**Product**
A four-wheeled battery robot that patrols outdoor high-voltage substations and inspects their equipment with a zoom camera and a thermal camera.

**Who needs it, and why**
Substation automation firms buy it complete and add their own software and shelter. It replaces walking rounds beside live equipment.

**Volume and cost**
- 150 a year
- Works cost aim: 15,000 euros

**Size and mass**
- At most 950 mm long, 750 mm wide and 1,100 mm high, wherever the cameras point
- At most 80 kg

**Ground and driving**
- At least 1.2 m/s
- Turns round on a path 1.1 m wide
- Climbs a 20 degree ramp, and holds there without power
- Keeps all four wheels loaded with a 30 mm stone under one of them
- Passes over objects 60 mm high between its wheels

**Inspection**
- Line of sight at least 750 mm above ground
- All bearings, from 30 degrees down to 80 degrees up
- Each camera is at most 50 x 60 x 94 mm and weighs up to 0.3 kg
- The zoom camera must see in rain and frost

**Power and docking**
- 8 hours of patrol at a mean of 130 W
- The shelter's charger gives 32 V, 10 A through two sprung contacts, 66 mm apart and 190 mm above ground, on an arm that reaches 150 mm under the tail
- Battery changed on site without a hoist

**Environment**
- Rain, dust and sun, IP55, -20 to 60 °C

**Safety**
- Finds obstacles ahead and to the sides, and sees the dock behind it
- An emergency stop that needs no software and halts both the wheels and the cameras
- When it creeps at 0.15 m/s, a touch at the nose stops it before the body hits

**Design reasoning**

**Turning on the spot sizes the drive**

I start with the 1.1 m path. With steered front wheels, a 400 mm wheelbase and 35 degrees of lock, the rear axle's middle runs on a radius of 400 / tan 35 = 571 mm. The outer front wheel then needs a circle of about 1.86 m. So the wheels don't steer: the robot turns by the speed difference of its two sides. It also saves the cost of a steering gear.

Skidding costs torque, so I keep the wheelbase at 400 and the track at 540. At 70 kg each wheel carries 172 N. With a friction of 0.8, each must push 0.8 x 172 x 200 / 270 = 102 N, which is 14 N m on a 280 mm tyre. The ramp asks only 70 x 9.81 x sin 20 x 0.14 / 4 = 8 N m. I buy four 200 W geared servo motors, 30:1, rated at 17 N m and 35 at the peak. At 100 rpm they give 1.47 m/s. Their spring brakes hold 0.5 x 30 = 15 N m a wheel.

**Four wheels on gravel**

A rigid frame would lift a wheel off the ground at a 30 mm stone. Rocking side beams would keep the wheels down, but pass every shock to the cameras. I choose double wishbones with bought coil-over dampers, 25 mm up and 15 down. At ride height the 16 N/mm spring is 12 mm shorter than free: 192 N, or about 123 N at the wheel through a lever ratio of 0.64. That carries some 50 kg of sprung mass. The stone moves each wheel about 7.5 mm and shifts 49 N, so none lifts off.

Hub motors would put windings and brakes into the splash and add unsprung mass. I stand the motors upright inside the chassis, two to an axle with 28 mm between them, and drive each hub through a bought half-shaft with two universal joints and a slide.

The chassis is a tub folded from 3 mm 5052 sheet: laser-cut, with welded corner angles. At 150 a year that needs no tool. The upper wishbones load the tops of its side walls, which a plain edge would let flex. Over each axle the wall therefore has an inward lip, and two M6 screws tie it to the tub's cover. The robot mustn't be driven with that cover off. Wishbones, uprights and suspension brackets are milled from 6061 plate. The rims are sand cast in A356 round a core that forms their spokes, and then turned.

**A battery that drops out**

130 W for 8 hours is 1,040 Wh. A 32 V, 40 Ah lithium iron phosphate pack holds 1,280. It weighs 13 kg and lies low between the axles. Lifting it out upward would mean opening the whole body. Instead its plugs are pulled through two side hatches, and it comes down on its tray. With the tray's screw heads on the floor its top is at 110.3 mm, and the tub's underside at 115 on tyres without load, so it should slide out. With nothing under the tray, 13 kg would fall on the fitter's hands as the last screws come out. Two 25 mm webbing straps with cam buckles therefore come with the robot. They cross under the tray between its screws, hook on to the lips along the tub's sides, and let the battery down or draw it up. At 1.5 mm they are thinner than the 3.3 mm screw heads, so they take none of the height.

Two copper plates, 50 x 40 mm, sit 66 mm apart at the tail for the dock. Their height leaves 20 mm either way for sag. An ideal diode keeps them dead when they aren't fed.

**Keeping rain out of a body that opens**

The tub drains and holds only sealed units. The other electronics stand on a deck above it. Injection tools for body parts over 700 mm long would never pay at this volume. I vacuum-form shell, shoulder and lid from ABS with 3 mm walls. This asks for leaning sides, here 11 to 17.5 degrees on the shell, and for trimmed edges. Routed flanges bonded into shell and shoulder give the main seam a stiff land for a hollow seal, squeezed from 8 to 5.4 mm. Its 2.2 m push back with about 0.07 N/mm, or 150 N. Four screws at the ends and six ball studs along the sides hold that: the studs alone take 6 x 40 = 240 N.

Lidar and mast come up through the lid. Collars squeeze their seals sideways, so the seals don't lift the lid. A filtered 38 m³/h fan blows through the bay and out of side vents, with gutters behind them.

**Seeing over, and through, the mast**

The lidar sits low on the bonnet, where it finds nearby obstacles. The mast stands behind it and would hide the dock, so a 52 mm window runs through the mast. Two 12 mm aluminium legs beside the window carry the head. The cover round them is two injection-moulded ABS halves. Its window walls and guiding webs can't be vacuum-formed, and the straight-pull tools are the one larger tooling cost that I accept.

For the head, one box with both cameras in a fork would need drives and seals in the fork's arms. I put both drives in one sealed housing and hang a camera pod on each end of a hollow tilt shaft. Housing and pods are sawn extrusions with screw ports in their corners; the end plates are milled. A pod's corner swings 119 mm from the tilt axis, to 21 mm below the housing. The mast's cap lies at least 24 below it, so the pods pass.

A belt drive would need a brake. A single-start worm with a lead angle of 3.6 degrees locks itself. Each axis has a 42 mm stepper and a 64:1 wheel: 0.2 x 64 x 0.42 = 5.4 N m. Even 4 kg of pods hung 20 mm off balance ask only 0.8. A slip ring lets the head pan without end, and all its cables run inside. The zoom window is heated and has a wiper.

**Stopping**

Two contacts of the stop button drop the drives' contactor, the drivers' safe-torque-off inputs and the supply of the head's motors. No software takes part, and the wheel brakes close. They brake at 4 x 15 / 0.14 / 70 = 6.1 m/s². The bumper's rubber switching edge leads the nose by 8.5 mm. Pressed, it makes the drivers stop forward travel. If they brake just as hard, 0.15 m/s takes 1.8 mm, which leaves about 45 ms for the rubber to give until its contact opens, and for the drivers to react.

**Building it**

The tub gets its hatches, bumper and charging plates first. The motors follow, lowered into the empty battery bay, then half-shafts, uprights and wishbones. Battery and tub cover come next, then the deck with shell and electronics, the mast, and the hood over it. The head is built on a bench. Head and wheels go on last. For service the head comes off, then four screws and their sleeves come out, and the hood pulls off its studs, is unplugged and lifts away over the mast.

**Check against the brief**

The model that follows still lacks the wider bumper, the tail's edge, and the faster fan with its larger filters and vents; all three hold up its release.

- Size: met. 847 mm long; 630 wide, and about 650 with the springs fully in; about 970 high with the cameras up, at the worst bearing.
- Mass: 70 kg by estimate, to be weighed.
- Speed: met, 1.47 m/s.
- Turning: met, in a circle of about 0.93 m.
- Ramp: met, 8 N m against 17 rated and 15 braked.
- Stone: met by calculation.
- Clearance: met, 73 mm under the outer wishbone pivots.
- Line of sight: met with the cameras level, 830 mm straight ahead. Turned sideways, the head's lean lowers one pod by 12 mm; with the springs fully in as well, 792 are left.
- Camera range: met. The head leans 6 degrees forward, so the worst bearings give 34 down and 90 up.
- Cameras: both fit their pods, at 50 x 60 x 94 mm in a room of 92 x 79 x 202. Sight in rain and frost is to be tested.
- Patrol time: met on the 130 W budget by a new battery in mild weather, with 19% in reserve. Once age takes it below 1,040 Wh, it must be replaced. What it yields at -20 °C is to be had from its maker; if that is less, the pack must grow.
- Docking: met. The plates lie 106 mm in from the tail.
- Battery change: to be tried with the straps. Under 5 mm are to spare, and the tyres' squash takes some of that.
- IP55: to be tested.
- Temperature: missed at 60 °C by the sum, and to be tested. If all 130 W heated the bay's air, it would rise about 12 K at the fan's full flow, to 72 °C on the hottest day, and drivers and computer are rated to 70. Filters and vents must grow, and a faster fan of the same size must pass over 38 x 12 / 10 = 46 m³/h through them, plus a share for the sun that is to be worked out. The sealed head's heat must be worked out too, and the battery's limits at 60 and -20 °C got from its maker. A cold start at -20 °C is to be tested.
- Obstacles and dock: the lidar's view ahead and to the sides is open; how low an obstacle it finds there is to be tested. Straight back, the stop button hides the middle 4 of the window's 12 degrees, and a rear sonar has to cover them. Whether the two find the dock needs a trial.
- Emergency stop: met by the circuit.
- Touch stop: to be tested at the middle of the nose; missed at its corners, which the edge doesn't cover. Bumper and edge must widen to lead the corners too, clear of the sonars' view; how they pass the front wheels without widening the turning circle too far is to be worked out.
- Cost: not costed; parts and labour must be priced against the 15,000 euros before release. Skid steering, vacuum forming and the folded tub serve it.

I accept some weak spots, but not the first two, which could let the robot run someone down. The mast hides the lidar's view from about 6 to 28 degrees either side of straight back. The tail needs a switching edge too, clear of the dock's arm; its place beside the controls' recess, and the way of its lead, are to be worked out. The drivers have a reverse limit input for it, and the controller holds reverse to 0.15 m/s. The switching edge covers only the middle of the nose and serves only at creep; otherwise lidar and sonars must do. An outdoor safety scanner would strain the 15,000 euros, and the usual ones are rated only to 50 °C. The manual therefore allows faster driving only in a locked, empty substation, with the robot docked before anyone is let in. Whether the buyer can patrol on those terms has to be asked, and stays open until he answers. Skid turns wear the tyres. The head has no slip clutch, so nobody may use it as a handle.

design.py (build123d, millimetres) builds the pieces and their assembly, and ends with product, the parts list, where each made piece names the folder of its shop programs. Its other words: bodies: what moves as one, the first standing still; joins: how the copies of a body hold; joints: a tree, each at 0 in the pose drawn; flexible: thin and springy; stops: copies that meet at the end of a range; loops: pins that close a linkage; couples: gears, screws, belts and cables; rolls: how it runs on the floor; springs: their two ends; cables: drawn only; order: each copy with the way it comes from, and how far; show: about six seconds of the product at work; along: threaded on before the wire is fixed; bends: pressed aside as the other moves; yearly: how many are made in a year; spec: the ratings, loads, sizes and flows of such a product; drives: what moves each axis; tools: tool points with their payload. Part 1 of 5:

FILE: design.py
"""Four-wheeled substation inspection robot: skid-steered base on double wishbones, lidar, mast and a two-camera pan-tilt head.

The robot faces -y; the origin lies on the floor midway between the wheels.
"""

import math
from contextlib import contextmanager
from functools import cache

from build123d import *


def tan(degrees):
    return math.tan(math.radians(degrees))


def cos(degrees):
    return math.cos(math.radians(degrees))


def sin(degrees):
    return math.sin(math.radians(degrees))


def polar(radius, degrees):
    return radius * cos(degrees), radius * sin(degrees)


def ring_of(radius, count, start=0):
    return [polar(radius, start + 360 * k / count) for k in range(count)]


def corners(x, y):
    return [(x, y), (-x, y), (-x, -y), (x, -y)]


def both_sides(half):
    """A plan from its right half."""
    return [*half, *[(-p[0], *p[1:]) for p in reversed(half)]]

# ---------------------------------------------------------------- sizes: wheels
TRACK, WHEELBASE = 540, 400
TYRE_D, TYRE_W = 280, 90
TREAD_BLOCKS, TREAD_DEPTH, TREAD_NOTCH, RIB_W, RIB_PITCH = 72, 3, 2.5, 13, 15.5
RIM_D, LIP_D, RIM_HALF, LIP_T = 190, 206, 37, 4
LIP_CHAMFER = 0.5
RIM_WALL, DISC_T, SPOKES, CAST_DRAFT = 5, 10, 6, 2
BOLT_CIRCLE, HUB_PILOT, RING_SCREW_R = 44, 20, 83
WHEEL_X, AXLE_Y, AXLE_Z = TRACK / 2, WHEELBASE / 2, TYRE_D / 2
DISC_Z = RIM_HALF - DISC_T

# ---------------------------------------------------------------- sizes: shell, shoulder and lid
WALL, FACET_R, BOND, LID_BOND = 3, 16, 0.1, 0.8  # wall and bond lines
CREASE_Z, SKIRT_Z, SHOULDER_TOP, SHELL_GAP, DRIP = 380, 215, 470, 1.5, 1
HOOD_EDGE = CREASE_Z - DRIP  # the shoulder runs on past the crease, so that its water drips outside the shell
SHELL_TOP = HOOD_EDGE - SHELL_GAP
SMALL_D, LARGE_D = (9, 8), (12, 10)  # hollow D seals: width and free height
SMALL_GAP, LARGE_GAP = 5.4, 6.6  # in these gaps they give a third
SEAM_T, SEAM_W = 5, 18  # a flange in each half of the main seam, and its reach from the crease
SEAM_LAND = 1.5  # the upright foot of the hood flange's bevel
HOOD_SEAT = SHELL_TOP + SMALL_GAP
STUD_YS, STUD_INSET, STUD_EAR = (-200, 0, 200), 21.5, 8  # ball studs that hold the hood's sides down
STUD_BALL, STUD_NECK, STUD_L, STUD_THREAD = 6.5, 5, 16.5, 12
STUD_HOLE, STUD_RIM = 10, (13, 1.5)  # of their rubber sockets
NOSE_Y, TAIL_Y, SHELL_HALF = -424, 412, 217
CREASE = [(76, NOSE_Y), (172, -382), (SHELL_HALF, -310), (SHELL_HALF, -86), (206, 62), (SHELL_HALF, 92), (SHELL_HALF, 311), (140, TAIL_Y)]
NOSE_LEAN, SIDE_LEAN, TAIL_LEAN = 12.5, 17.5, 11  # degrees from upright
SKIRT_LEANS = [NOSE_LEAN, 13, 16, SIDE_LEAN, SIDE_LEAN, SIDE_LEAN, SIDE_LEAN, 14, TAIL_LEAN]
HOOD_SCREW_Z, NOSE_SCREW_X, TAIL_SCREW_X = 359, 48, 106
# facet, height, place along it, width of the deck's tab behind it
SHELL_SCREWS = [(3, 320, -285, 30), (5, 273, 82, 22), (6, 284, 278, 30), (7, 282, 336, 30)]
NOSE_SCREW_Z, NOSE_TAB = 263, 120
MOUNT_HOLE, MOUNT_SLEEVE, MOUNT_FLANGE, MOUNT_HEAD = 14, 10, 1.2, (16, 0.8)  # the shell floats on rubber grommets, and its screws clamp steel sleeves, each on 37 mm2 of sheet
HOOD_SLEEVE_L, HOOD_BRACKET_T = 22, 2  # the hood's brackets pass inside the flanges
HOOD_REACH = HOOD_SLEEVE_L - MOUNT_FLANGE
CONTROLS_Z, CONTROLS_X, PANEL_HOLE, SONAR_HOLE = 328, 46, 22.5, 18.5
SHOULDER = [(50, -326), (114, -298), (146, -247), (170, -86), (168, 62), (184, 92), (184, 262), (112, 328)]
SKIRT_EDGE = [(-440, 200), (-326, 200), (-304, 293), (-114, 293), (-77, 254), (88, 254), (108, 268), (292, 268), (316, 253), (352, 238), (440, 238)]  # y, z
CHEEK = [(131, -358, SKIRT_Z), (146, -322, SKIRT_Z), (174, -311, 257)]  # a three-cornered facet before each front wheel
SCOOP_AT, SCOOP_W, SCOOP_TILT, SCOOP_TURN = (104, -386, 338), 50, 30, 12
RECESS_AT, RECESS_W, RECESS_TILT = (0, 390, 359), 160, 20  # recess for the controls at the tail
SCOOP_DRAFT, SCOOP_R, SCOOP_BLEND = 3, 7, 5
PIT_HEAD, PIT_HEAD_H = (36, 27), 9  # the bright head of the sensor in each scoop
# y, height in the middle, x and height of the crease, height at LID_HALF
LID_ROWS = [(-400, 424, 102, 416, 394), (-300, 445, 112, 436, 409), (-200, 456, 119, 448, 421), (-100, 464, 120, 457, 433), (0, 469, 116, 464, 442),
            (100, 471, 110, 466, 444), (200, 472, 105, 466, 444), (300, 471, 100, 464, 446), (400, 467, 98, 464, 454)]
LID_HALF = 200
LEDGE_R, TAPE_W = 6, 12
STRIP, STRIP_SQUEEZE, NECK_SQUEEZE = 8, 2.8, 2.4  # sponge strips under the mast's cap
LID_EDGE = [(60, -374), (152, -346), (195, -294), (187, -86), (182, 62), (197, 92), (197, 282), (126, 356)]
HATCH = [(50, -340), (135, -318), (168, -280), (158, -86), (158, 270), (100, 312)]  # opening under the lid
VENTS, VENT_PITCH, VENT_W, VENT_SLANT, VENT_AT, VENT_H = 6, 14.5, 6, 35, (-51, 415), 22
BAFFLE_L, BAFFLE_W, BAFFLE_Z, BAFFLE_T, FILTER_T = 106, 30, (390, 402, 426), 2, 3  # a gutter behind the vents: heights of skirt, floor and mouth
NOSE_PANEL, SEAM_CUTTER, SEAM_DEPTH = [(68, 385), (57, 404)], 2.5, 0.6  # half widths and heights of the seam between the lights
STOP_Y = 258
LIGHT = [(88, -406), (163, -373), (177, -341), (168, -337), (156, -364), (85, -399.5)]  # hooked strip, in plan
TAIL_LIGHT = [(136, 337), (181, 289), (189, 297), (144, 345)]
LIGHT_LED, TAIL_LED = (143, -355, 393, 90), (163, 317, 421, 0)  # place, and tilt from upright

# ---------------------------------------------------------------- sizes: lidar, mast, bumper
LIDAR_D, LIDAR_H, LIDAR_Y, LIDAR_Z, LIDAR_BAND = 103, 72, -200, 449, (19, 57)
COLLAR_D, COLLAR_TOP, COLLAR_GAP, COLLAR_LIP = 142, 468, 2.5, 4
ROOF_SEAL_TOP, COLLAR_FOOT, COLLAR_LEAD = 461, 444, 4  # a collar in the lid slides over a seal round the lidar, and another over one round the mast
COLLAR_SPIGOT, MAST_COLLAR_T, MAST_COLLAR_W = 119, 5, 14
SHELF_Z = 437  # top of the shelf under the lid
MAST_W, MAST_CHAMFER, MAST_WALL = 122, 6, 3
MAST_PARTING, MOULD_DRAFT, MAST_WEBS, WEB_FILLET, FOOT_RELIEF = 8, 1, (446, 642), 1, 3.5
MAST_SIDE = [(-93, SHELF_Z, 0), (60, SHELF_Z, 0), (73, 655, 14), (112, 672, 10), (114, 713, 8), (-44, 691, 20), (-93, 460, 0)]  # y, z, radius
WINDOW_Z, WINDOW_W, WINDOW_MOUTH, WINDOW_THROAT = (478, 630), 52, 76, -30
WINDOW_KNEE = (-55, 72)  # y and width where the window begins to narrow
MAST_FILLET, ROOM_KNEE = MAST_WALL / 2, (-50, 70)  # inside the cover: the radius where the window's walls meet its front and back, and their knee, which lies clear of it
BUMPER_AT, BUMPER_SLOPE, BUMPER_T, BUMPER_SCREW = (0, -333, 204), 20, 9, (44, -32)
BUMPER = [(152, 0), (150, -18), (115, -97), (60, -105)]
BUMPER_BOSS, BOSS_H, BUMPER_EDGE = [(85, -83), (54, -44)], 4, 15  # raised middle; depth of the switching edge
LIMITER_D, LIMITER_HEAD, LIMITER_FLANGE = 12, 16, 0.8  # each stands on 54 mm2 of the bracket round its clinch nut
EDGE_LEAD, EDGE_BUSH = (-100, -90), (-72, 164)

# ---------------------------------------------------------------- sizes: head
HEAD_AT, HEAD_LEAN = (0, 64, 732), 6
TILT_RANGE = [-90 - HEAD_LEAN, 40]
HEAD_W, HEAD_L, HEAD_H, HEAD_R, HEAD_EDGE_R, TILT_Z = 120, 178, 162, 9, 3, 98
POD_W, POD_H, POD_L, POD_R, POD_GAP = 98, 85, 222, 7, 5
POD_X = HEAD_W / 2 + POD_GAP + POD_W / 2
NECK_D = 60
ANTENNA_AT, ANTENNA_LEAN, ANTENNA_Z, ANTENNA_L = (142, 265), 10, 476, 218
INSERT_D, INSERT_L = 13, 10

# ---------------------------------------------------------------- sizes: chassis and deck
SHEET = 3
TUB_HALF, TUB_END, TUB_Z, TUB_TOP = 122, 295, 115, 240
LIP, SIDE_LIP, END_LIP = 28, 150, 108  # reach of the lips, and half of their lengths
POST_H = 60
DECK_Z = TUB_TOP + SHEET + POST_H
DECK_TOP = DECK_Z + SHEET
DECK_FRONT, DECK_BACK, MAT_T = -350, 355, 5
LIP_X, LIP_Y = TUB_HALF + LIP / 2, TUB_END + LIP / 2
MAST_POSTS = [(s * LIP_X, y) for s in (1, -1) for y in (-40, 60)]
END_POSTS, COVER_SCREWS = corners(90, LIP_Y), corners(LIP_X, 135)
TIE_LIP, TIE_PITCH = 45, 50  # over each axle a lip turns inward and is screwed to the cover, which takes the upper wishbones' thrust: half its length, and between its screws
TIE_SCREWS = [at for s in (1, -1) for at in corners(TUB_HALF - SHEET - LIP / 2, AXLE_Y + s * TIE_PITCH / 2)]
HATCH_W, HATCH_H, HATCH_Z, HATCH_T, HATCH_SCREW = 100, 106, 176, 1.5, 45
FRONT_SONAR = (27, 143)
REAR_SONAR, TOW_EYES = (0, 143), [(70, 140), (-70, 140)]
BUMPER_BOLTS, BUMPER_BOLT_Z = (-60, 0, 60), 190
DOCK_Z, DOCK_W, DOCK_H, DOCK_T, DOCK_BOLT = 190, 170, 56, 8, 74  # charging contacts at the tail
CONTACT_W, CONTACT_H, CONTACT_X, CONTACT_SCREW, CONTACT_SLEEVE = 50, 40, 33, 12, (7, 10, 6)  # sleeve: body, head, height of the head
BATTERY, BATTERY_PLAY, BATTERY_SCREWS = (196, 320, 104), 3, corners(70, 130)
BATTERY_LEDGE, BATTERY_NICHE, BATTERY_SOCKET, MOTOR_SOCKET = 35, (30, 76), (16, 6), (13, 10)  # the sockets stand in a niche behind each side hatch
BATTERY_PORTS = {"plus": (85, 24), "minus": (85, 2), "data": (85, -22), "charge": (-85, 12)}
TRAY, TRAY_SCREWS = (232, 350), [*corners(108.5, 150), *corners(108.5, 50)]
ENTRY_X, ENTRY_Y, ENTRY_D, GROMMET_D = 93, 10, 32, 25
# the leads that pass the tub's cover and the deck on each side: place in the entry, and diameter
ENTRIES = {1: {"plus": (-3, 7, 6), "minus": (-3, -2, 6), "data": (5, -8, 3.5)},
           -1: {"charge": (4, 1, 6), "dock plus": (-5, 8, 3.5), "dock minus": (2, 9, 3.5), "rear sonar": (-8, 1, 2.5), "front sonar": (-5, -7, 2.5), "edge": (3, -8, 2.5)}}
FAN, FAN_T, FAN_BORE, FAN_Y, FAN_SCREWS, FAN_FILTER = 60, 25, 57, 272, corners(25, 25), 8
SIDE_SEAL_W, COLLAR_LAP, ENCODER_CAP = 20, 8, (56, 10)  # the cap on a motor: width and corner radius
CABLE_BUSH_D, ANGLE_LEG, ANGLE_Z = 16, 25, (122, 234)
FOOT_T, LEG_T, LEG_X, LEG_Y, FOOT_SCREWS = 8, 12, 44, (-25, 40), [(0, -38), (0, 58)]  # mast frame
LEG_SCREWS, PLATE_SCREWS = (-12, 27), (-76, -40)  # below in the robot's frame, above in the head's
PLATE_T, PLATE_TOP, CAP_SPLIT, CAP_SCREWS = 10, -36, -52, both_sides([(26, -66), (45, -2)])  # in the head's frame
CAP_GAP, CAP_LAP, CAP_SEAL_W, COAMING_T, COAMING_SPIGOT = 1.5, 7, 5, 2, 6  # the cap's skirt hangs over a coaming on the cover
CAP_GROOVE = [(50, -110.5), (57.5, -102), (57.5, 33), (50, 41.5)]
COAMING_TOP = CAP_SPLIT + CAP_GAP + CAP_LAP
CAP_SEAT = COAMING_TOP + STRIP - STRIP_SQUEEZE
CAP_BOSS, MAST_CABLE, MAST_GROMMET = 5, (39, 49), (21, 41)
SHELF_W, SHELF_Y, SHELF_FOOT, SHELF_SCREW_X = 136, (-262, 80), 24, 50
SHELF_SCREWS = [(s * SHELF_SCREW_X, y) for s in (1, -1) for y in (SHELF_Y[0] - 16, SHELF_Y[1] + 16)]
LIDAR_DOWEL, LIDAR_CABLE = 44.45, (0, 30)  # two dowel holes 3.5 inches apart, as on 16-line lidars
# bought electronics: length (with the ears), width, height, screws, sockets; then their places on the deck
UNITS = {"Servo driver": (110, 56, 34, 4, 10), "Computer": (150, 86, 55, 4, 8), "Wireless bridge": (80, 80, 28, 2, 4), "Ethernet switch": (70, 60, 28, 2, 6), "Converter": (110, 44, 26, 2, 4),
         "Contactor": (60, 44, 40, 2, 3), "Fuse holder": (56, 26, 24, 2, 2), "Fuse block": (56, 36, 24, 2, 6), "Bus bar": (76, 22, 20, 2, 4), "Charge diode": (76, 36, 24, 2, 4),
         "Inertial unit": (40, 40, 16, 2, 1)}
SIDE_ENTRY = ("Computer", "Converter", "Inertial unit")  # the others take their plugs from above
EAR, EAR_T, SOCKET_DEPTH = 14, 2, 3
ON_DECK = [("Servo driver", 0, -132, 180), ("Servo driver", -14, 133, 0), ("Computer", 127, 190, 90), ("Wireless bridge", -130, 238, -90), ("Ethernet switch", -130, 130, -90), ("Converter", 0, -322, 180),
           ("Contactor", 143, -102, 90), ("Fuse holder", 98, -100, 90), ("Fuse block", 143, -196, 90), ("Bus bar", 98, -204, 90), ("Charge diode", 0, -78, 0)]
POWER_BOARD, POWER_BOARD_AT, BOARD_T, BOARD_R, BOARD_INSET, STANDOFF_H = (150, 80), (-126, -135), 1.6, 3, 5, 12
POWER_PLUGS = {"supply": (18, -33), "head": (52, -33), "computer": (-12, -33), "rear sonar": (-24, -33), "front sonar": (-36, -33), "left sonar": (-48, -33), "right sonar": (-60, -33),
               "stop": (11.5, 34), "edge": (23, 34), "coil": (34.5, 34), "front torque": (47.5, 34), "rear torque": (59.5, 34), "fan": (-12, 34), "network": (-23, 34), "bridge": (-34, 34), "lidar": (-45, 34),
               "front left lamp": (-69, 16), "front right lamp": (-69, 5.5), "rear left lamp": (-69, -5.5), "rear right lamp": (-69, -16)}

# ---------------------------------------------------------------- sizes: one corner (x outward from the middle of the robot, z from the floor)
LOWER_IN, LOWER_OUT, UPPER_IN, UPPER_OUT = (138, 127), (218, 83), (143, 229), (222, 188)
LOWER_L, UPPER_L, DAMPER_L = math.dist(LOWER_IN, LOWER_OUT), math.dist(UPPER_IN, UPPER_OUT), math.dist(UPPER_IN, LOWER_OUT)
BUMP, REBOUND = 25, 15  # travel of the wheel
PIN_D, BUSH_D, BUSH_L, BUSH_FLANGE = 10, 12, 10, 18  # ISO 7379 shoulder screws in flanged bushes
ARM_T, ARM_ROUND, ARM_LEG, ARM_FORK, END_PLAY = 18, 8, 10, 16, 0.1
NARROW, WIDE, LUG_R = 25, 50, 10  # half spans over the arms' eyes
DAMPER_Y, DAMPER_EYE = 45, 20
COIL_D, COIL_WIRE, COIL_TURNS, COIL_SEATS = 30, 4, 11, (32, 118)  # seats: from the upper eye
SHAFT_Z, BRACKET_T, EAR_W = 156, 10, 8
GEARBOX, GEAR_PILOT, GEAR_CIRCLE, GEAR_SHAFT, GEAR_DEEP, MOTOR_TOP = 60, 50, 70, 14, 105, 318
GEAR_FACE, GEAR_SHOULDER = TUB_HALF - SHEET, 17
MOTOR_X = GEAR_FACE - GEAR_DEEP + GEARBOX / 2
MOTORS = corners(MOTOR_X, AXLE_Y)
GEAR_SCREWS, BRACKET_SCREWS = ring_of(GEAR_CIRCLE / 2, 4, 45), [(28, 212), (-28, 212)]  # (y, z)
INNER_CROSS, OUTER_CROSS = (154, SHAFT_Z), (227, AXLE_Z)
YOKE_D, YOKE_FORK, YOKE_L, CROSS_PIN, SPLINE = 28, 13, 28.5, 6, 12  # DIN 808 joints
DRIVE_SEAL, YOKE_BORE_L, PLUNGE = (YOKE_D, 40, 5), 14.8, [-5, 9]
KEY_W, KEY_L, KEY_SEAT = 5, 14, 3  # DIN 6885 for a 14 mm shaft
HUB_BEARING, HUB_SEAT_X, UPRIGHT_X, UPRIGHT_HALF = (20, 42, 12), 259, (256, 288), 27  # 6004
HUB_FLANGE_D, HUB_FLANGE_T = 58, 8
HUB_FACE = WHEEL_X + DISC_Z
PRESS, SLIP = 0.012, 0.03  # on a shaft's diameter

BASE_T, RIM_T, SEAL_GAP, GASKET_T, REGISTER_PLAY = 10, 8, 1, 1.5, 0.3
SIDE_WALL, END_WALL, HEAD_PORTS, PORT_DEPTH = 5, 3.5, corners(52, 81), 14
TOP_T = 6
PAN_BEARING, PAN_SEAL, PAN_SPACER_L, PAN_HOUSING_D = (35, 55, 10), (40, 52, 7), 8, 74  # 6907
TILT_BEARING, TILT_SEAL, CARTRIDGE_D, CARTRIDGE_FLANGE = (20, 37, 9), (20, 35, 7), 44, (76, 4)  # 6904
DRIVE_SCREWS, FLANGE_SCREWS = ring_of(32, 3), ring_of(32, 3, 60)  # on either axis: those that hold a worm bracket, and those between them
FLANGE_SINK, BASE_SINK, MESH_SLIDE, HEAD_VENT = 2.4, 4.2, 0.3, (0, 60)
PAN_SEAT = RIM_T + 2 * PAN_BEARING[2] + PAN_SPACER_L
PAN_BRACKET_Z = PAN_SEAT + 5
NECK_TOP, NECK_SPIGOT, NECK_CIRCLE, NECK_ANGLES, FOOT_D, FOOT_L = -2, 28, 46, (0, 90, 180, 270), 30, 20
LOCK_Z, LOCK_ANGLES = -11, (45, 135)  # two screws lock the spindle in the neck
GUIDE_Z, GUIDE_D, GUIDE_DEEP = -8, 4, 3  # a pin in the neck leads the spindle in by a keyway
FOOT_O_RING, FOOT_GLAND = (29.5, 1.5), (32.4, 2.4)  # an O-ring under the spindle's collar keeps rain off the connector; its recess in the neck
CLOCK_ANGLE, PLUG_FLAT, SOCKET_FLAT, PLUG_SEAT, SOCKET_FLANGE = 225, 5.5, 9, 1.5, (24, 1)  # a set screw on a flat clocks each half of the connector
MODULE, WHEEL_TEETH, WORM_PITCH_D, WORM_L, BACKLASH = 0.8, 64, 12.8, 20, 0.04
WORM_LEAD = math.pi * MODULE
WORM_X, WORM_Z = (WHEEL_TEETH * MODULE + WORM_PITCH_D) / 2, 25  # on the bracket
WHEEL_BORE, WHEEL_HUB_D, WHEEL_FACE, TEETH_W, WHEEL_SCREWS = 25, 40, 10, 8, (0, -120)
WHEEL_Z = WORM_Z - 1.5 * WHEEL_FACE
SPINDLE_TOP, SLIP_RING_D = PAN_BRACKET_Z + WHEEL_Z + 2 * WHEEL_FACE, 12.5
WORM_PLATE_T, MOTOR_CHEEK, BEARING_CHEEK, WORM_BEARING, WORM_SEAT = 6, (26, 31), (-33, -20), (6, 17, 9), -21.5  # 30/6, double row
WORM_CIRCLIP, WORM_NUT = (17.8, 1.1), 5  # DIN 472 for 17
PAN_TURN, TILT_TURN = 180, -5 * 360 / WHEEL_TEETH  # where each wheel's first screw points
STOP_R, STOP_D, STOP_L, STOP_MARGIN = 30, 6, 18, 3  # the tilt wheel's second screw meets a pin just beyond each end of the range
STOP_PINS = [polar(STOP_R, TILT_TURN + WHEEL_SCREWS[1] + end + math.copysign(STOP_MARGIN + math.degrees(math.asin(STOP_D / STOP_R)), end)) for end in TILT_RANGE]
STEPPER, STEPPER_L, STEPPER_PILOT, STEPPER_SHAFT, STEPPER_HOLES = 42.3, 40, 22, (5, 24), corners(15.5, 15.5)  # NEMA 17
FORK_Y, FORK_T, FORK_SCREWS = -43, 2, [(7, -57), (-7, -57)]
WALL_X = HEAD_W / 2 - SIDE_WALL
TILT_SEAT, TILT_BORE, TILT_HOLES, TILT_BODY_D = WALL_X - 8, 13, (25, 0), 24
GASKET_STOP_D, NECK_BORE = 7, 20
HEAD_BOARD, HEAD_BOARD_X, BOARD_SPACER = (140, 56), 21, 4
HEAT_PAD, HEAT_PAD_AT = (48, 20), (29, 9)  # behind the two stepper drivers
HEAD_PLUGS = {"supply": (15, -23), "pan encoder": (38, -23.5), "tilt encoder": (53, -23.5), "pan motor": (16, 23.5), "tilt motor": (42, 23.5), "zoom heater": (64, -6), "thermal heater": (64, 6),
              "zoom camera": (-22, -23), "thermal camera": (-34, -23), "lamp": (-46, -23), "wiper": (-48, 23.5)}
POD_WALL, POD_PORTS, POD_PLATE_T, POD_HUB = 3, corners(41, 34.5), 8, (32, 52, 14)  # hub: spigot, flange, length
POD_HUB_SCREWS, POD_PLUG_D = ring_of(21, 4, 45), 7
POD_TUBE_L = POD_L - 2 * (POD_PLATE_T + SEAL_GAP)
TILT_END = POD_X - POD_W / 2 + POD_HUB[2]
POD_LOCK_X = TILT_END - 5.5
O_RING_X, O_RING_GROOVE = TILT_END - 11.8, (17.6, 2)  # for an O-ring 17 x 1.5
ZOOM_WINDOW, THERMAL_WINDOW, WINDOW_T, WINDOW_LAP = 46, 40, 3, 4
HEATER_T, LEAD_NOTCH, CAMERA_SOCKETS, CAMERA_SOCKET = 1.5, 5, (-7, 7), (9, 4)
SLED_W, SLED_L, SLED_T, CAMERA, CAMERA_SCREWS, SLED_SCREWS = 66, 104, 2, (50, 60, 88), (32, 82), [(27, -16), (-27, -16)]
WIPER_AT, WIPER_SWEEP, WIPER_OVERRUN = (34, 24), 70, 2
WIPER_RANGE = [-WIPER_OVERRUN, WIPER_SWEEP + WIPER_OVERRUN]
WIPER_HUB_D, WIPER_HUB_T, WIPER_LIFT, WIPER_FINGER, WIPER_SCREW_R = 12, 10, 1.5, (12, 7), 8  # finger: reach and width
WIPER_TOP = WIPER_LIFT + WIPER_HUB_T
WIPER_PIN, WIPER_PIN_R = (3, 10), 10  # the hub's finger meets a pin at each end of the range
WIPER_PINS = [polar(WIPER_PIN_R, 180 + end + math.copysign(math.degrees(math.asin((WIPER_FINGER[1] + WIPER_PIN[0]) / 2 / WIPER_PIN_R)), end)) for end in WIPER_RANGE]
LEAF_T, LEAF_R, LEAF_KNEE, LEAF_BEND, LEAF_FREE = 0.3, 1.2, 14, 3, 8  # the arm is a leaf spring: its bend as fitted, and how much further it is bent when free
BLADE_R, BLADE_L, BLADE_T, BLADE_BITE = 42, 52, 0.8, 0.2
HOLDER_W, HOLDER_Z, HOLDER_SLOT, HOLDER_PLAY = 5, (2.8, 5.8, 9.2), 1.6, 0.2  # heights of its foot, its ends and its middle
ROCKER_PIN, ROCKER_Z, ROCKER_EAR, ROCKER_SWING = (2, 8), 6.7, 6, 6
WIPER_SEAL = (3, 10, 4)
WIPER_NOSE = BASE_T - WIPER_SEAL[2]
LAMP_D, LAMP_Z, LAMP_HOOD = 18, 55, (38, 24, 25, 46)  # hood: width below and above, height, length

# ---------------------------------------------------------------- sketches and features that many pieces use
UP, DOWN = (Align.CENTER, Align.CENTER, Align.MIN), (Align.CENTER, Align.CENTER, Align.MAX)
PITCH = {2: 0.4, 2.5: 0.45, 3: 0.5, 4: 0.7, 5: 0.8, 6: 1, 8: 1.25, 10: 1.5, 12: 1.75}  # ISO 261, coarse
CLEAR = {2: 2.4, 3: 3.4, 4: 4.5, 5: 5.5, 6: 6.6, 8: 9}  # ISO 273, medium
CLINCH = {4: (5.4, 7.9, 2), 5: (6.4, 8.7, 2), 6: (8.7, 11, 4)}  # self-clinching nuts: hole, body, height
FAR = 600
X, Y, Z = Vector(1, 0, 0), Vector(0, 1, 0), Vector(0, 0, 1)


def facing(at, way, x=None):
    """A place whose z points the given way."""
    return Plane(origin=at, x_dir=x, z_dir=way).location


def profile(points, radius=0):
    """A face through the corners (x, y) or (x, y, radius)."""
    turns = []
    for a, b, c in zip([points[-1], *points], points, [*points[1:], points[0]]):
        r, at = b[2] if len(b) > 2 else radius, Vector(*b[:2])
        back, on = (Vector(*a[:2]) - at).normalized(), (Vector(*c[:2]) - at).normalized()
        half = back.get_angle(on) / 2
        if r and half < 89.9:
            turns.append((at + back * (r / tan(half)), at + (back + on).normalized() * (r / sin(half) - r), at + on * (r / tan(half))))
        else:
            turns.append((at,))
    edges = []
    for turn, following in zip(turns, [*turns[1:], turns[0]]):
        if len(turn) == 3:
            edges.append(Edge.make_three_point_arc(*turn))
        if (following[0] - turn[-1]).length > 1e-6:
            edges.append(Edge.make_line(turn[-1], following[0]))
    face = Face(Wire(edges))
    return face if face.normal_at().Z > 0 else -face


def oblong(w, h, radius=0, at=(0, 0)):
    return profile([(at[0] + x, at[1] + y) for x, y in corners(w / 2, h / 2)], radius)


def inset(points, by):
    """The corners of an anticlockwise plan whose edges have moved inward; by: one amount, or one for the edge that ends at each corner."""
    by = by if isinstance(by, list) else [by] * len(points)
    lines = []
    for a, b, move in zip([points[-1], *points], points, by):
        way = (Vector(*b[:2]) - Vector(*a[:2])).normalized()
        lines.append((-way.Y, way.X, -way.Y * b[0] + way.X * b[1] + move))
    return [((c * e - f * b) / (a * e - d * b), (a * f - d * c) / (a * e - d * b), *p[2:]) for (a, b, c), (d, e, f), p in zip(lines, [*lines[1:], lines[0]], points)]


def turned(points, mode=Mode.ADD):
    """Revolves the corners (radius, z) about z."""
    revolve(Plane.XZ * profile(points), Axis.Z, mode=mode)


def plate(face, z0, z1, mode=Mode.ADD):
    extrude(Pos(0, 0, z0) * face, z1 - z0, dir=(0, 0, 1), mode=mode)


def across(face, x0, x1, mode=Mode.ADD):
    """Extrudes a side view (y, z) along x."""
    extrude(Plane.YZ.offset(x0) * face, x1 - x0, dir=(1, 0, 0), mode=mode)


def along(face, y0, y1, mode=Mode.ADD):
    """Extrudes a front view (x, z) along y."""
    extrude(Plane.XZ.offset(-y0) * face, y1 - y0, dir=(0, 1, 0), mode=mode)


def drilled(places, d, depth):
    with Locations(*places):
        Cylinder(d / 2, depth, align=DOWN, mode=Mode.SUBTRACT)


def tapped(places, d, depth):
    """Blind threads, drilled three pitches deeper."""
    drilled(places, d, depth)
    drilled(places, round(d - PITCH[d], 1), depth + 3 * PITCH[d])


def countersunk(places, d, depth):
    """Holes for ISO 10642 screws."""
    drilled(places, CLEAR[d], depth)
    with Locations(*places):
        Cone(d / 2, 1.12 * d, 0.62 * d, align=DOWN, mode=Mode.SUBTRACT)


def lead_in(places, d, size=0.5):
    with Locations(*places):
        Cone(d / 2, d / 2 + size, size, align=DOWN, mode=Mode.SUBTRACT)


def at_height(points, z):
    return [Pos(x, y, z) for x, y in points]


def from_below(points, z):
    return [Pos(x, y, z) * Rot(180, 0, 0) for x, y in points]


def strip(path, t, radius=0):
    """The section of a bent sheet: one face follows the path, and the metal lies to its left."""
    inside = radius or t
    ways = [(Vector(*b) - Vector(*a)).normalized() for a, b in zip(path, path[1:])]
    near, far = [], []
    for point, before, after in zip(path, [ways[0], *ways], [*ways, ways[-1]]):
        middle, left = (before + after).normalized(), before.cross(after).Z > 0
        shift = Vector(-middle.Y, middle.X) * (t / middle.dot(before))
        near.append((*point, inside + t * left if before != after else 0))
        far.append((point[0] + shift.X, point[1] + shift.Y, inside + t * (not left) if before != after else 0))
    return profile([*near, *reversed(far)])


def flange(place, path, width, t=SHEET):
    """Bent sheet of a width, its section in the xz plane of the place."""
    extrude(place * (Plane.XZ.offset(width / 2) * strip(path, t)), width, dir=Plane(place).y_dir)


def block(x, y, z, mode=Mode.ADD):
    """A box between two values on each axis."""
    with Locations((min(x), min(y), min(z))):
        Box(abs(x[1] - x[0]), abs(y[1] - y[0]), abs(z[1] - z[0]), align=Align.MIN, mode=mode)


def peg(places, d, length, mode=Mode.ADD):
    with Locations(*places):
        Cylinder(d / 2, length, align=UP, mode=mode)


def hexagon(across_flats):
    return profile(ring_of(across_flats / 2 / cos(30), 6))


# ---------------------------------------------------------------- shell, shoulder and lid
def skirt_plan(z, wall=0):
    """The shell's corners at a height, or those of a skin that lies wall inside it."""
    leans = [*SKIRT_LEANS, *SKIRT_LEANS[-2:0:-1]]
    return inset(both_sides(CREASE), [(CREASE_Z - z) * tan(lean) + wall / cos(lean) for lean in leans])


def on_skirt(facet, z, x=None, y=None, side=1, wall=0):
    """A place on a facet of the shell, its z pointing outward and its y upward. Facet 0 is the nose."""
    plan = skirt_plan(z, wall)
    a, b = Vector(*plan[facet - 1]), Vector(*plan[facet])
    at = a + (b - a) * ((x - a.X) / (b.X - a.X) if y is None else (y - a.Y) / (b.Y - a.Y))
    way, lean = (b - a).normalized(), SKIRT_LEANS[facet]
    return facing((side * at.X, at.Y, z), (side * way.Y * cos(lean), -way.X * cos(lean), -sin(lean)), (way.X, side * way.Y, 0))


def scoop_place(side):
    return Pos(side * SCOOP_AT[0], *SCOOP_AT[1:]) * Rot(0, 0, side * SCOOP_TURN)


RECESS = Pos(RECESS_AT) * Rot(0, 0, 180)
SCOOP_DEEP = 23


def scoop(width, tilt, wall):
    """A groove down the shell under a sloping ceiling; -y is outward."""
    back, drop = SCOOP_DEEP * cos(tilt), SCOOP_DEEP * sin(tilt)
    with BuildPart() as groove:
        loft([Pos(0, 0, z) * profile([(x * (width / 2 + wall + (-z - drop) * tan(SCOOP_DRAFT)), y, r) for x, y, r in
                                      [(-1, -80, 0), (1, -80, 0), *[(s, back + wall + (-z - drop) * tan(SCOOP_DRAFT), 8 + wall) for s in (1, -1)]]]) for z in (-190, 60)], ruled=True)
        split(bisect_by=Plane(Rot(-tilt, 0, 0)).offset(wall), keep=Keep.BOTTOM)
        fillet(groove.faces().sort_by(Axis.Z)[-1].edges().sort_by(Axis.Y)[1:], SCOOP_BLEND + wall)
    return groove.part


def on_recess(x, z):
    """A place on the back wall of the recess at the tail."""
    y = SCOOP_DEEP * cos(RECESS_TILT) + (RECESS_AT[2] - z - SCOOP_DEEP * sin(RECESS_TILT)) * tan(SCOOP_DRAFT)
    return RECESS * Pos(-x, y, z - RECESS_AT[2]) * Rot(90 + SCOOP_DRAFT, 0, 0)


SONARS = [scoop_place(side) * Rot(180 - SCOOP_TILT, 0, 0) for side in (1, -1)]
CONTROLS = [on_recess(x, CONTROLS_Z) for x in (0, CONTROLS_X, -CONTROLS_X)]  # charging socket, main switch, brake release
DECK_FIXINGS = [*[on_skirt(0, NOSE_SCREW_Z, x=s * NOSE_SCREW_X) for s in (1, -1)], *[on_skirt(facet, z, y=y, side=s) for facet, z, y, _ in SHELL_SCREWS for s in (1, -1)]]
HOOD_FIXINGS = [on_skirt(facet, HOOD_SCREW_Z, x=s * x) for facet, x in ((0, NOSE_SCREW_X), (8, TAIL_SCREW_X)) for s in (1, -1)]


def skirt_flanks(wall, z0, z1):
    loft([Pos(0, 0, z) * profile(skirt_plan(z, wall), FACET_R - wall) for z in (z0, z1)], ruled=True)


@cache
def skirt_body(wall, z0, z1):
    with BuildPart() as body:
        skirt_flanks(wall, z0, z1)
        for groove in (scoop_place(1) * scoop(SCOOP_W, SCOOP_TILT, wall), RECESS * scoop(RECESS_W, RECESS_TILT, wall)):
            add(groove, mode=Mode.SUBTRACT)
            fillet([e for e in body.edges(Select.NEW) if e.center().Z > z0 + 1], SCOOP_R - wall)
        a, b, c = map(Vector, CHEEK)
        split(bisect_by=Plane(a, z_dir=(b - a).cross(c - a)).offset(-wall), keep=Keep.BOTTOM)
        split(bisect_by=Plane.YZ)
        mirror(about=Plane.YZ)
    return body.part


def make_shell():
    with BuildPart() as shell:
        add(skirt_body(0, SKIRT_Z, SHELL_TOP))
        add(skirt_body(WALL, SKIRT_Z - 8, CREASE_Z + 8), mode=Mode.SUBTRACT)
        across(profile([(SKIRT_EDGE[0][0], 150, 0), *SKIRT_EDGE, (SKIRT_EDGE[-1][0], 150, 0)], 12), -FAR, FAR, Mode.SUBTRACT)  # wheel arches
        drilled([p * Pos(0, 0, 1) for p in (*DECK_FIXINGS, *HOOD_FIXINGS)], MOUNT_HOLE, WALL + 2)
        drilled([p * Pos(0, 0, 1) for p in SONARS], SONAR_HOLE, WALL + 2)
        drilled([p * Pos(0, 0, 1) for p in CONTROLS], PANEL_HOLE, WALL + 2)
    return shell.part


@cache
def under_lid(depth):
    """All that lies under the lid's top face, lowered by depth."""
    sections = []
    for y, middle, x, crease, edge in LID_ROWS:
        out = SHELL_HALF + 15
        low = edge - (crease - edge) * (out - LID_HALF) / (LID_HALF - x)
        rim = [(-x, y, crease - depth), (-out, y, low - depth), (-out, y, CREASE_Z - 30 - depth), (out, y, CREASE_Z - 30 - depth), (out, y, low - depth), (x, y, crease - depth)]
        sections.append(Wire([Edge.make_three_point_arc(rim[-1], (0, y, middle - depth), rim[0]), *[Edge.make_line(a, b) for a, b in zip(rim, rim[1:])]]))
    with BuildPart() as body:
        add(Solid.make_loft(sections))
    return body.part


def lid_height(x, y):
    return on_lid(x, y).position.Z


def on_lid(x, y):
    at, normal = max(under_lid(0).find_intersection_points(Axis((x, y, 0), (0, 0, 1))), key=lambda hit: hit[0].Z)
    return facing(at, normal, X)


STOP_PLACE = on_lid(0, STOP_Y)


def shoulder_plan(z, wall=0):
    low, high = both_sides(CREASE), both_sides(SHOULDER)
    rise = SHOULDER_TOP - CREASE_Z
    plan = [(a[0] + (b[0] - a[0]) * (z - CREASE_Z) / rise, a[1] + (b[1] - a[1]) * (z - CREASE_Z) / rise) for a, b in zip(low, high)]
    moves = []
    for k in range(len(low)):
        way = (Vector(*low[k]) - Vector(*low[k - 1])).normalized()
        shift = (Vector(*high[k]) + Vector(*high[k - 1]) - Vector(*low[k]) - Vector(*low[k - 1])) / 2
        moves.append(wall * math.hypot(1, way.cross(shift).Z / rise))
    return inset(plan, moves)


@cache
def shoulder_flanks(wall, z0):
    with BuildPart() as body:
        loft([Pos(0, 0, z) * profile(shoulder_plan(z, wall)) for z in (z0, SHOULDER_TOP + 2)], ruled=True)
        fillet([e for e in body.edges() if e.bounding_box().size.Z > 20], FACET_R - wall)
    return body.part


@cache
def shoulder_body(wall, z0):
    with BuildPart() as body:
        add(shoulder_flanks(wall, z0))
        with BuildPart(mode=Mode.PRIVATE) as over:
            plate(oblong(2 * SHELL_HALF + 10, LID_ROWS[-1][0] - LID_ROWS[0][0] - 10), CREASE_Z + 10, SHOULDER_TOP + 10)
            add(under_lid(WALL + LID_BOND + wall), mode=Mode.SUBTRACT)
        add(over.part, mode=Mode.SUBTRACT)
        ledge = [e for f in body.faces() if f.normal_at().Z > 0.9 for e in f.edges()]
        rim = [e for e in ledge if sum(e.is_same(other) for other in ledge) == 1]
        fillet([e for e in rim if e.center().Y < 0 or abs(e.center().X) > 5], LEDGE_R - wall)  # round the nose and along both sides
    return body.part


def on_flank(y, z, wall=0):
    """A point on the shoulder's waist."""
    a, b = (Vector(*p, z) for p in shoulder_plan(z, wall)[3:5])
    return a + (b - a) * ((y - a.Y) / (b.Y - a.Y))


def vent_ends(side):
    """The centres of each slot's lower and upper end, on the outer face."""
    rise = VENT_H / 2 - VENT_W / 2
    ends = [[on_flank(VENT_AT[0] + k * VENT_PITCH - s * rise * tan(VENT_SLANT), VENT_AT[1] + s * rise) for s in (-1, 1)] for k in range(VENTS)]
    return [[Vector(side * p.X, p.Y, p.Z) for p in pair] for pair in ends]


def vent_slots(side):
    runs = [((low + high) / 2, high - low) for low, high in vent_ends(side)]
    return [Pos(at.X, at.Y) * Rot(0, 0, math.degrees(math.atan2(way.Y, way.X))) * oblong(math.hypot(way.X, way.Y) + VENT_W, VENT_W, VENT_W / 2) for at, way in runs]


def lens_outline(points, side, more=0):
    plan = inset(points, -more)
    return profile([(side * x, y) for x, y in plan], 3.2 + more)


def seam_path():
    """The middle of the ball that cuts the seam round the panel on the nose."""
    slope = (SHOULDER[0][1] - NOSE_Y) / (SHOULDER_TOP - CREASE_Z)
    lift = Vector(0, -1, slope).normalized() * (SEAM_CUTTER / 2 - SEAM_DEPTH)
    return [Vector(x, NOSE_Y + (z - CREASE_Z) * slope, z) + lift for x, z in both_sides(NOSE_PANEL)]


def make_shoulder():
    with BuildPart() as shoulder:
        add(shoulder_body(0, HOOD_EDGE))
        add(shoulder_body(WALL, CREASE_Z - 2), mode=Mode.SUBTRACT)
        plate(profile(both_sides(HATCH), 20), CREASE_Z, FAR, Mode.SUBTRACT)
        for side in (1, -1):
            for slot in (*vent_slots(side), lens_outline(LIGHT, side), lens_outline(TAIL_LIGHT, side)):
                plate(slot, CREASE_Z, FAR, Mode.SUBTRACT)
        path = seam_path()
        for start, end in zip(path, path[1:]):
            peg([facing(start, end - start)], SEAM_CUTTER, (end - start).length, Mode.SUBTRACT)
        with Locations(*path):
            Sphere(SEAM_CUTTER / 2 + 0.02, mode=Mode.SUBTRACT)
    return shoulder.part


def make_lid_tape():
    """Bonds the lid to the ledge round the hatch, and keeps the rain out"""
    with BuildPart() as tape:
        plate(profile(inset(both_sides(HATCH), -1 - TAPE_W), 21 + TAPE_W) - profile(inset(both_sides(HATCH), -1), 21), CREASE_Z, FAR)
        add(under_lid(WALL), mode=Mode.INTERSECT)
        add(under_lid(WALL + LID_BOND), mode=Mode.SUBTRACT)
    return tape.part


def mast_foot(more):
    """The cover's outline where it passes the lid, and so much more."""
    (front, _, _), (y0, z0, _), (y1, z1, _) = MAST_SIDE[:3]
    back, end = y0 + (y1 - y0) * (ROOF_SEAL_TOP - z0) / (z1 - z0), MAST_W / 2 - MAST_CHAMFER
    flank = [(MAST_W / 2 - drafted(y), y) for y in (front + MAST_CHAMFER - drafted(front), MAST_PARTING, back - MAST_CHAMFER + drafted(back))]
    half = [(end, front, more), (*flank[0], more), (*flank[1], 0), (*flank[2], more), (end, back, more)]
    return profile(inset(both_sides(half), -more))


def make_lid():
    with BuildPart() as lid:
        plate(profile(both_sides(LID_EDGE), FACET_R), CREASE_Z, FAR)
        add(under_lid(0), mode=Mode.INTERSECT)
        add(under_lid(WALL), mode=Mode.SUBTRACT)
        plate(mast_foot(LARGE_GAP), CREASE_Z, FAR, Mode.SUBTRACT)
        drilled([Pos(0, LIDAR_Y, FAR)], COLLAR_SPIGOT + 0.6, FAR)
        drilled([STOP_PLACE * Pos(0, 0, 1)], PANEL_HOLE, WALL + 2)
        drilled([Pos(s * ANTENNA_AT[0], ANTENNA_AT[1], FAR) for s in (1, -1)], 10, FAR)
    return lid.part


def drafted(y):
    """How far a wall of the mast's cover has drawn in from its parting line."""
    return abs(y - MAST_PARTING) * tan(MOULD_DRAFT)


@cache
def mast_body(wall, knee=WINDOW_KNEE):
    side = inset(MAST_SIDE, [wall, -wall, *[wall] * 5])
    with BuildPart() as body:
        across(profile([(y, z, r and r + (wall if k == 2 else -wall)) for k, (y, z, r) in enumerate(side)]), wall - MAST_W / 2, MAST_W / 2 - wall)
        chamfer([e for f in body.faces().filter_by(Axis.X) for e in f.edges() if e.center().Z > SHELF_Z + 1], MAST_CHAMFER - 0.6 * wall)
        plate(profile(both_sides([(MAST_W / 2 - wall - drafted(y), y) for y in (-120, MAST_PARTING, 130)])), 0, 2 * FAR, Mode.INTERSECT)
        low, high = WINDOW_Z
        loft([Plane.XZ.offset(-y) * oblong(w + 2 * (wall + drafted(y)), high - low + 2 * (wall + drafted(y)), 6 + wall, (0, (low + high) / 2))
              for y, w in ((MAST_SIDE[0][0], WINDOW_MOUTH), knee, (WINDOW_THROAT, WINDOW_W), (MAST_PARTING, WINDOW_W), (100, WINDOW_W))], ruled=True, mode=Mode.SUBTRACT)
    return body.part


HEAD = Pos(HEAD_AT) * Rot(HEAD_LEAN, 0, 0)


@cache
def mast_skin():
    with BuildPart() as skin:
        add(mast_body(0))
        with BuildPart(mode=Mode.SUBTRACT) as room:
            add(mast_body(MAST_WALL, ROOM_KNEE))
            fillet([e for f in room.faces() for mouth in f.inner_wires() for e in mouth.edges()], MAST_FILLET)  # round both ends of the window
    return skin.part


def leg_slots(play):
    return [oblong(LEG_T + 2 * play, LEG_Y[1] - LEG_Y[0] + 2 * play, 0, (s * LEG_X, sum(LEG_Y) / 2)) for s in (1, -1)]


def foot_relief():
    """The cover stands on its parting line, and its foot rises from there, so that the mould shuts on a slope"""
    edge = [(MAST_PARTING + s * reach, SHELF_Z + (reach - 2.5) * tan(FOOT_RELIEF)) for s, reach in ((-1, 110), (-1, 2.5), (1, 2.5), (1, 110))]
    with BuildPart() as relief:
        across(profile([*edge, (edge[-1][0], SHELF_Z - 10), (edge[0][0], SHELF_Z - 10)]), -MAST_W, MAST_W)
    return relief.part


def mast_half(end):
    """The front (-1) or the back (1) of the cover; the two are bonded along the parting line."""
    with BuildPart() as cover:
        for z in MAST_WEBS:  # webs that guide it on the legs
            across(profile([(y, z + s * (0.6 + 0.6 * drafted(y))) for y, s in ((-100, 1), (-100, -1), (MAST_PARTING, -1), (100, -1), (100, 1), (MAST_PARTING, 1))]), -MAST_W, MAST_W)
        (front, back), outer = (LEG_Y[0] - 0.3, LEG_Y[1] + 0.3), LEG_X + LEG_T / 2 + 0.9
        opening = [(LEG_X + 1, -120), (LEG_X + 1, front), (outer, front), (outer, MAST_PARTING), (outer, back), (LEG_X + 1, back), (LEG_X + 1, 120)]
        plate(profile(both_sides([(x - drafted(y), y) for x, y in opening])), 0, 2 * FAR, Mode.SUBTRACT)
        add(mast_body(MAST_WALL / 2), mode=Mode.INTERSECT)
        add(mast_skin())
        add(foot_relief(), mode=Mode.SUBTRACT)
        split(bisect_by=Plane(HEAD).offset(CAP_SPLIT), keep=Keep.BOTTOM)
        split(bisect_by=Plane((0, MAST_PARTING, 0), z_dir=Y * end))
        inside = mast_body(MAST_WALL, ROOM_KNEE).shell()
        webs = [f for f in cover.faces() if abs(f.normal_at().Z) > cos(MOULD_DRAFT) and any(abs(f.center().Z - z) < MAST_WALL for z in MAST_WEBS)]
        fillet([e for f in webs for e in f.edges() if inside.distance_to(e.center()) < 0.01], WEB_FILLET)  # the webs' roots
    return cover.part


def make_mast_front():
    return mast_half(-1)


def make_mast_back():
    return mast_half(1)


def cap_groove(within, z0, z1, mode=Mode.ADD):
    """The outline of the groove in the cap, or one that lies within it, between two heights in the head's frame."""
    extrude(HEAD * Pos(0, 0, z0) * profile(inset(both_sides(CAP_GROOVE), within), 8 - within), z1 - z0, dir=Plane(HEAD).z_dir, mode=mode)


def make_mast_coaming():
    """Bonded into the top of the cover, it stands up behind the cap's skirt and into the cap's seal"""
    outer = (CAP_SEAL_W - COAMING_T) / 2
    with BuildPart() as coaming:
        add(mast_body(MAST_WALL + BOND))
        split(bisect_by=Plane(HEAD).offset(CAP_SPLIT - COAMING_SPIGOT), keep=Keep.TOP)
        split(bisect_by=Plane(HEAD).offset(CAP_SPLIT), keep=Keep.BOTTOM)
        cap_groove(outer, CAP_SPLIT, COAMING_TOP)
        cap_groove(outer + COAMING_T, CAP_SPLIT - COAMING_SPIGOT, COAMING_TOP, Mode.SUBTRACT)
    return coaming.part

def make_mast_cap():
    """Screwed to the mast's plate, clear of the cover, which grows and shrinks under its seal."""
    with BuildPart() as cap:
        seats = [HEAD * Pos(x, y, PLATE_TOP) for x, y in CAP_SCREWS]
        cap_groove(-STRIP, CAP_SEAT, CAP_SEAT + COAMING_T)  # the seal's seat
        cap_groove(CAP_SEAL_W, CAP_SEAT, CAP_SEAT + COAMING_T, Mode.SUBTRACT)
        peg(seats, 13, 2 * CAP_BOSS)
        peg([HEAD * Pos(0, 0, PLATE_TOP + STRIP - NECK_SQUEEZE)], NECK_D + 2 * STRIP + 3, STRIP)  # bears evenly on the neck's seal
        add(mast_body(MAST_WALL / 2), mode=Mode.INTERSECT)
        add(mast_skin())
        split(bisect_by=Plane(HEAD).offset(CAP_SPLIT + CAP_GAP), keep=Keep.TOP)
        cap_groove(0, CAP_SPLIT, CAP_SEAT, Mode.SUBTRACT)
        drilled([HEAD], NECK_D + 1, -PLATE_TOP)
        peg([p * Pos(0, 0, CAP_BOSS) for p in seats], 8.5, 10, Mode.SUBTRACT)
        peg(seats, CLEAR[4], CAP_BOSS, Mode.SUBTRACT)
    return cap.part


def make_cap_seal():
    with BuildPart() as seal:
        cap_groove(0, CAP_SEAT - STRIP, CAP_SEAT)
        cap_groove(CAP_SEAL_W, CAP_SEAT - STRIP, CAP_SEAT, Mode.SUBTRACT)
    return seal.part


def make_mast_seal():
    """Stuck round the mast; the collar squeezes it sideways, so that it does not lift the lid. Its hollow is left out"""
    width, height = LARGE_D
    with BuildPart() as seal:
        plate(mast_foot(height), ROOF_SEAL_TOP - width, ROOF_SEAL_TOP)
        fillet([e for f in seal.faces().filter_by(Axis.Z) for e in f.edges()], width / 2 - 1)
        add(mast_body(0), mode=Mode.SUBTRACT)
    return seal.part


def make_mast_collar():
    """A stiff ring that is bonded under the lid, with a flared mouth that leads it over the mast's seal"""
    with BuildPart() as collar:
        plate(mast_foot(LARGE_GAP + MAST_COLLAR_W), COLLAR_FOOT, FAR)
        add(under_lid(2 * WALL), mode=Mode.SUBTRACT)
        plate(mast_foot(LARGE_GAP + MAST_COLLAR_T), COLLAR_FOOT, FAR)
        add(under_lid(WALL + BOND), mode=Mode.INTERSECT)
        loft([Pos(0, 0, z) * mast_foot(more) for z, more in ((COLLAR_FOOT, LARGE_D[1]), (COLLAR_FOOT + COLLAR_LEAD, LARGE_GAP))], ruled=True, mode=Mode.SUBTRACT)
        plate(mast_foot(LARGE_GAP), COLLAR_FOOT, FAR, Mode.SUBTRACT)
    return collar.part


def make_lidar_seal():
    """Stuck round the lidar's foot, and squeezed sideways by its collar. Its hollow is left out"""
    (width, height), r = SMALL_D, LIDAR_D / 2 + 0.02
    with BuildPart() as seal:
        turned([(r, -width), (r + height, -width, width / 2 - 1), (r + height, 0, width / 2 - 1), (r, 0)])
    return seal.part


def make_neck_seal():
    """Sponge strip round the neck, squeezed between the mast's plate and the cap"""
    with BuildPart() as seal:
        peg([Pos()], NECK_D + 2 * STRIP, STRIP)
        peg([Pos()], NECK_D, STRIP, Mode.SUBTRACT)
    return seal.part


def make_lidar_collar():
    lip, land, roof = LIDAR_D / 2 + COLLAR_GAP, LIDAR_D / 2 + SMALL_GAP, COLLAR_TOP - WALL
    with BuildPart() as collar:
        turned([(lip, COLLAR_TOP), (lip + COLLAR_LIP, COLLAR_TOP), (COLLAR_D / 2 + 3, COLLAR_FOOT), (lip, COLLAR_FOOT)])
        add(Pos(0, -LIDAR_Y) * under_lid(-BOND), mode=Mode.SUBTRACT)
        peg([Pos(0, 0, COLLAR_FOOT)], COLLAR_SPIGOT, roof - COLLAR_FOOT)  # centres it in the lid
        turned([(0, COLLAR_FOOT), (COLLAR_SPIGOT / 2 - 1, COLLAR_FOOT), (land, COLLAR_FOOT + COLLAR_LEAD), (land, roof), (0, roof)], Mode.SUBTRACT)
        block((-COLLAR_D, COLLAR_D), (-2.5, 2.5), (ROOF_SEAL_TOP - 0.5, ROOF_SEAL_TOP + 2), Mode.SUBTRACT)  # drains over the seal
    return collar.part


def antenna_place(side):
    return Pos(side * ANTENNA_AT[0], ANTENNA_AT[1], ANTENNA_Z) * Rot(-ANTENNA_LEAN, 0, 0) * Pos(0, 3, 0)


def make_antenna_foot(side):
    with BuildPart() as foot:
        turned([(0, 0), (12, 0, 2), (13, -10), (16, -30), (0, -30)])
        drilled([Pos()], INSERT_D, INSERT_L)  # for the antenna's threaded insert
        drilled([Pos()], 9, 30)
        add(antenna_place(side).inverse() * under_lid(-BOND), mode=Mode.SUBTRACT)
    return foot.part


def lamp_socket(led, side):
    x, y, z, tilt = led
    return Pos(side * x, y, z) * Rot(tilt, 0, 0)


def make_lens(points, led, side):
    """A plug that fills its slot flush, on a flange that is bonded inside, with a socket for its lamp."""
    with BuildPart() as lens:
        for more, outer, inner in ((-0.2, 0, WALL + 1), (2.5, WALL + BOND, WALL + 2.5)):
            with BuildPart():
                plate(lens_outline(points, side, more), HOOD_SEAT + SEAM_T + BOND, SHOULDER_TOP)
                add(shoulder_flanks(outer, CREASE_Z), mode=Mode.INTERSECT)
                add(shoulder_flanks(inner, CREASE_Z - 2), mode=Mode.SUBTRACT)
                add(under_lid(WALL + LID_BOND + outer), mode=Mode.INTERSECT)
        socket = lamp_socket(led, side)
        with BuildPart():
            peg([socket], 9, 30)
            add(shoulder_flanks(WALL + 1.5, CREASE_Z - 8), mode=Mode.INTERSECT)
        peg([socket], 5.1, 8.8, Mode.SUBTRACT)
    return lens.part


def baffle_place():
    """On the inside of the left flank, under the middle of the vents; x points outward, and heights are the robot's."""
    y = VENT_AT[0] + VENT_PITCH * (VENTS - 1) / 2
    at, behind = (on_flank(y + dy, BAFFLE_Z[1], WALL) for dy in (0, 1))
    return Pos(at.X, at.Y) * Rot(0, 0, math.degrees(math.atan(at.X - behind.X)))


def make_vent_baffle(side):
    """Catches the rain that falls through the vents, and leads it out of them again; air passes over its inner wall"""
    skirt, floor, mouth = BAFFLE_Z
    t, half, place = BAFFLE_T, BAFFLE_L / 2, baffle_place()
    with BuildPart() as baffle:
        body = profile([(-BAFFLE_W, mouth), (-BAFFLE_W, floor), (-t, floor - t - 1), (2, skirt), (20, skirt), (20, mouth)])
        gutter = profile([(t - BAFFLE_W, mouth), (t - BAFFLE_W, floor + t), (20, floor - t), (20, mouth)])
        for face, reach, mode in ((body, half, Mode.ADD), (gutter, half - t, Mode.SUBTRACT)):
            extrude(place * (Plane.XZ.offset(reach) * face), 2 * reach, dir=Plane(place).y_dir, mode=mode)
        add(shoulder_flanks(WALL + BOND, CREASE_Z - 2), mode=Mode.INTERSECT)
        if side < 0:
            mirror(about=Plane.YZ, mode=Mode.REPLACE)
    return baffle.part


def make_vent_filter():
    """Lies on the baffle's mouth, and against the flank"""
    into, half = baffle_place().inverse(), BAFFLE_L / 2
    ends = [(into * Pos(on_flank((baffle_place() * Pos(0, s * half)).position.Y, BAFFLE_Z[2] + FILTER_T / 2, WALL))).position.X for s in (-1, 1)]
    with BuildPart() as pad:
        plate(profile([(-BAFFLE_W, -half), (ends[0], -half), (ends[1], half), (-BAFFLE_W, half)]), -FILTER_T / 2, FILTER_T / 2)
    return pad.part


def stud_places():
    side = inset(both_sides(CREASE), STUD_INSET)[2:7]
    return both_sides([(a[0] + (b[0] - a[0]) * (y - a[1]) / (b[1] - a[1]), y) for y in STUD_YS for a, b in zip(side, side[1:]) if a[1] < y < b[1]])


STUDS = stud_places()


def seam_opening(z):
    """The inside of a flange, which leaves an ear round each stud."""
    with BuildSketch(mode=Mode.PRIVATE) as opening:
        add(profile(inset(both_sides(CREASE), SEAM_W), FACET_R))
        with Locations(*STUDS):
            Circle(STUD_EAR, mode=Mode.SUBTRACT)
        fillet([v for v in opening.vertices() if any(math.dist((v.X, v.Y), at) < STUD_EAR + 0.1 and abs(v.Y - at[1]) > 1 for at in STUDS)], STUD_EAR)
    plate(opening.face(), z, z + SEAM_T, Mode.SUBTRACT)


def make_shell_flange():
    """Bonded flush into the shell's rim, which it holds to shape; the hood's seal lands on it"""
    with BuildPart() as ring:
        skirt_flanks(WALL + BOND, SHELL_TOP - SEAM_T, SHELL_TOP)
        seam_opening(SHELL_TOP - SEAM_T)
        drilled(at_height(STUDS, SHELL_TOP), STUD_HOLE, SEAM_T)
    return ring.part


def make_hood_flange():
    """Bonded into the shoulder on a flat table with methacrylate, which fills the wedge beside its land. It carries the seal and the studs"""
    outline, land = lambda z: profile(shoulder_plan(z, WALL + BOND), FACET_R - WALL), HOOD_SEAT + SEAM_LAND
    with BuildPart() as ring:
        loft([Pos(0, 0, z) * outline(max(z, land)) for z in (HOOD_SEAT, land, HOOD_SEAT + SEAM_T)], ruled=True)
        seam_opening(HOOD_SEAT)
        drilled(at_height(STUDS, HOOD_SEAT + SEAM_T), CLEAR[4], SEAM_T)
    return ring.part


def make_shell_seal():
    """Stuck under the hood's flange; it shuts with about 0.07 N a millimetre. Its hollow is left out"""
    width, height = SMALL_D
    outer, inner = (profile(inset(shoulder_plan(HOOD_SEAT, WALL + 0.5), by), FACET_R - by / 2) for by in (0, width))
    with BuildPart() as seal:
        plate(outer - inner, HOOD_SEAT - height, HOOD_SEAT)
        fillet(seal.edges().group_by(Axis.Z)[0], width / 2 - 1)
    return seal.part


def hood_bracket_place(end, x):
    """On the crease at the nose (-1) or the tail (1), x pointing outward."""
    return Pos(x, NOSE_Y if end < 0 else TAIL_Y, CREASE_Z) * Rot(0, 0, 90 * end)
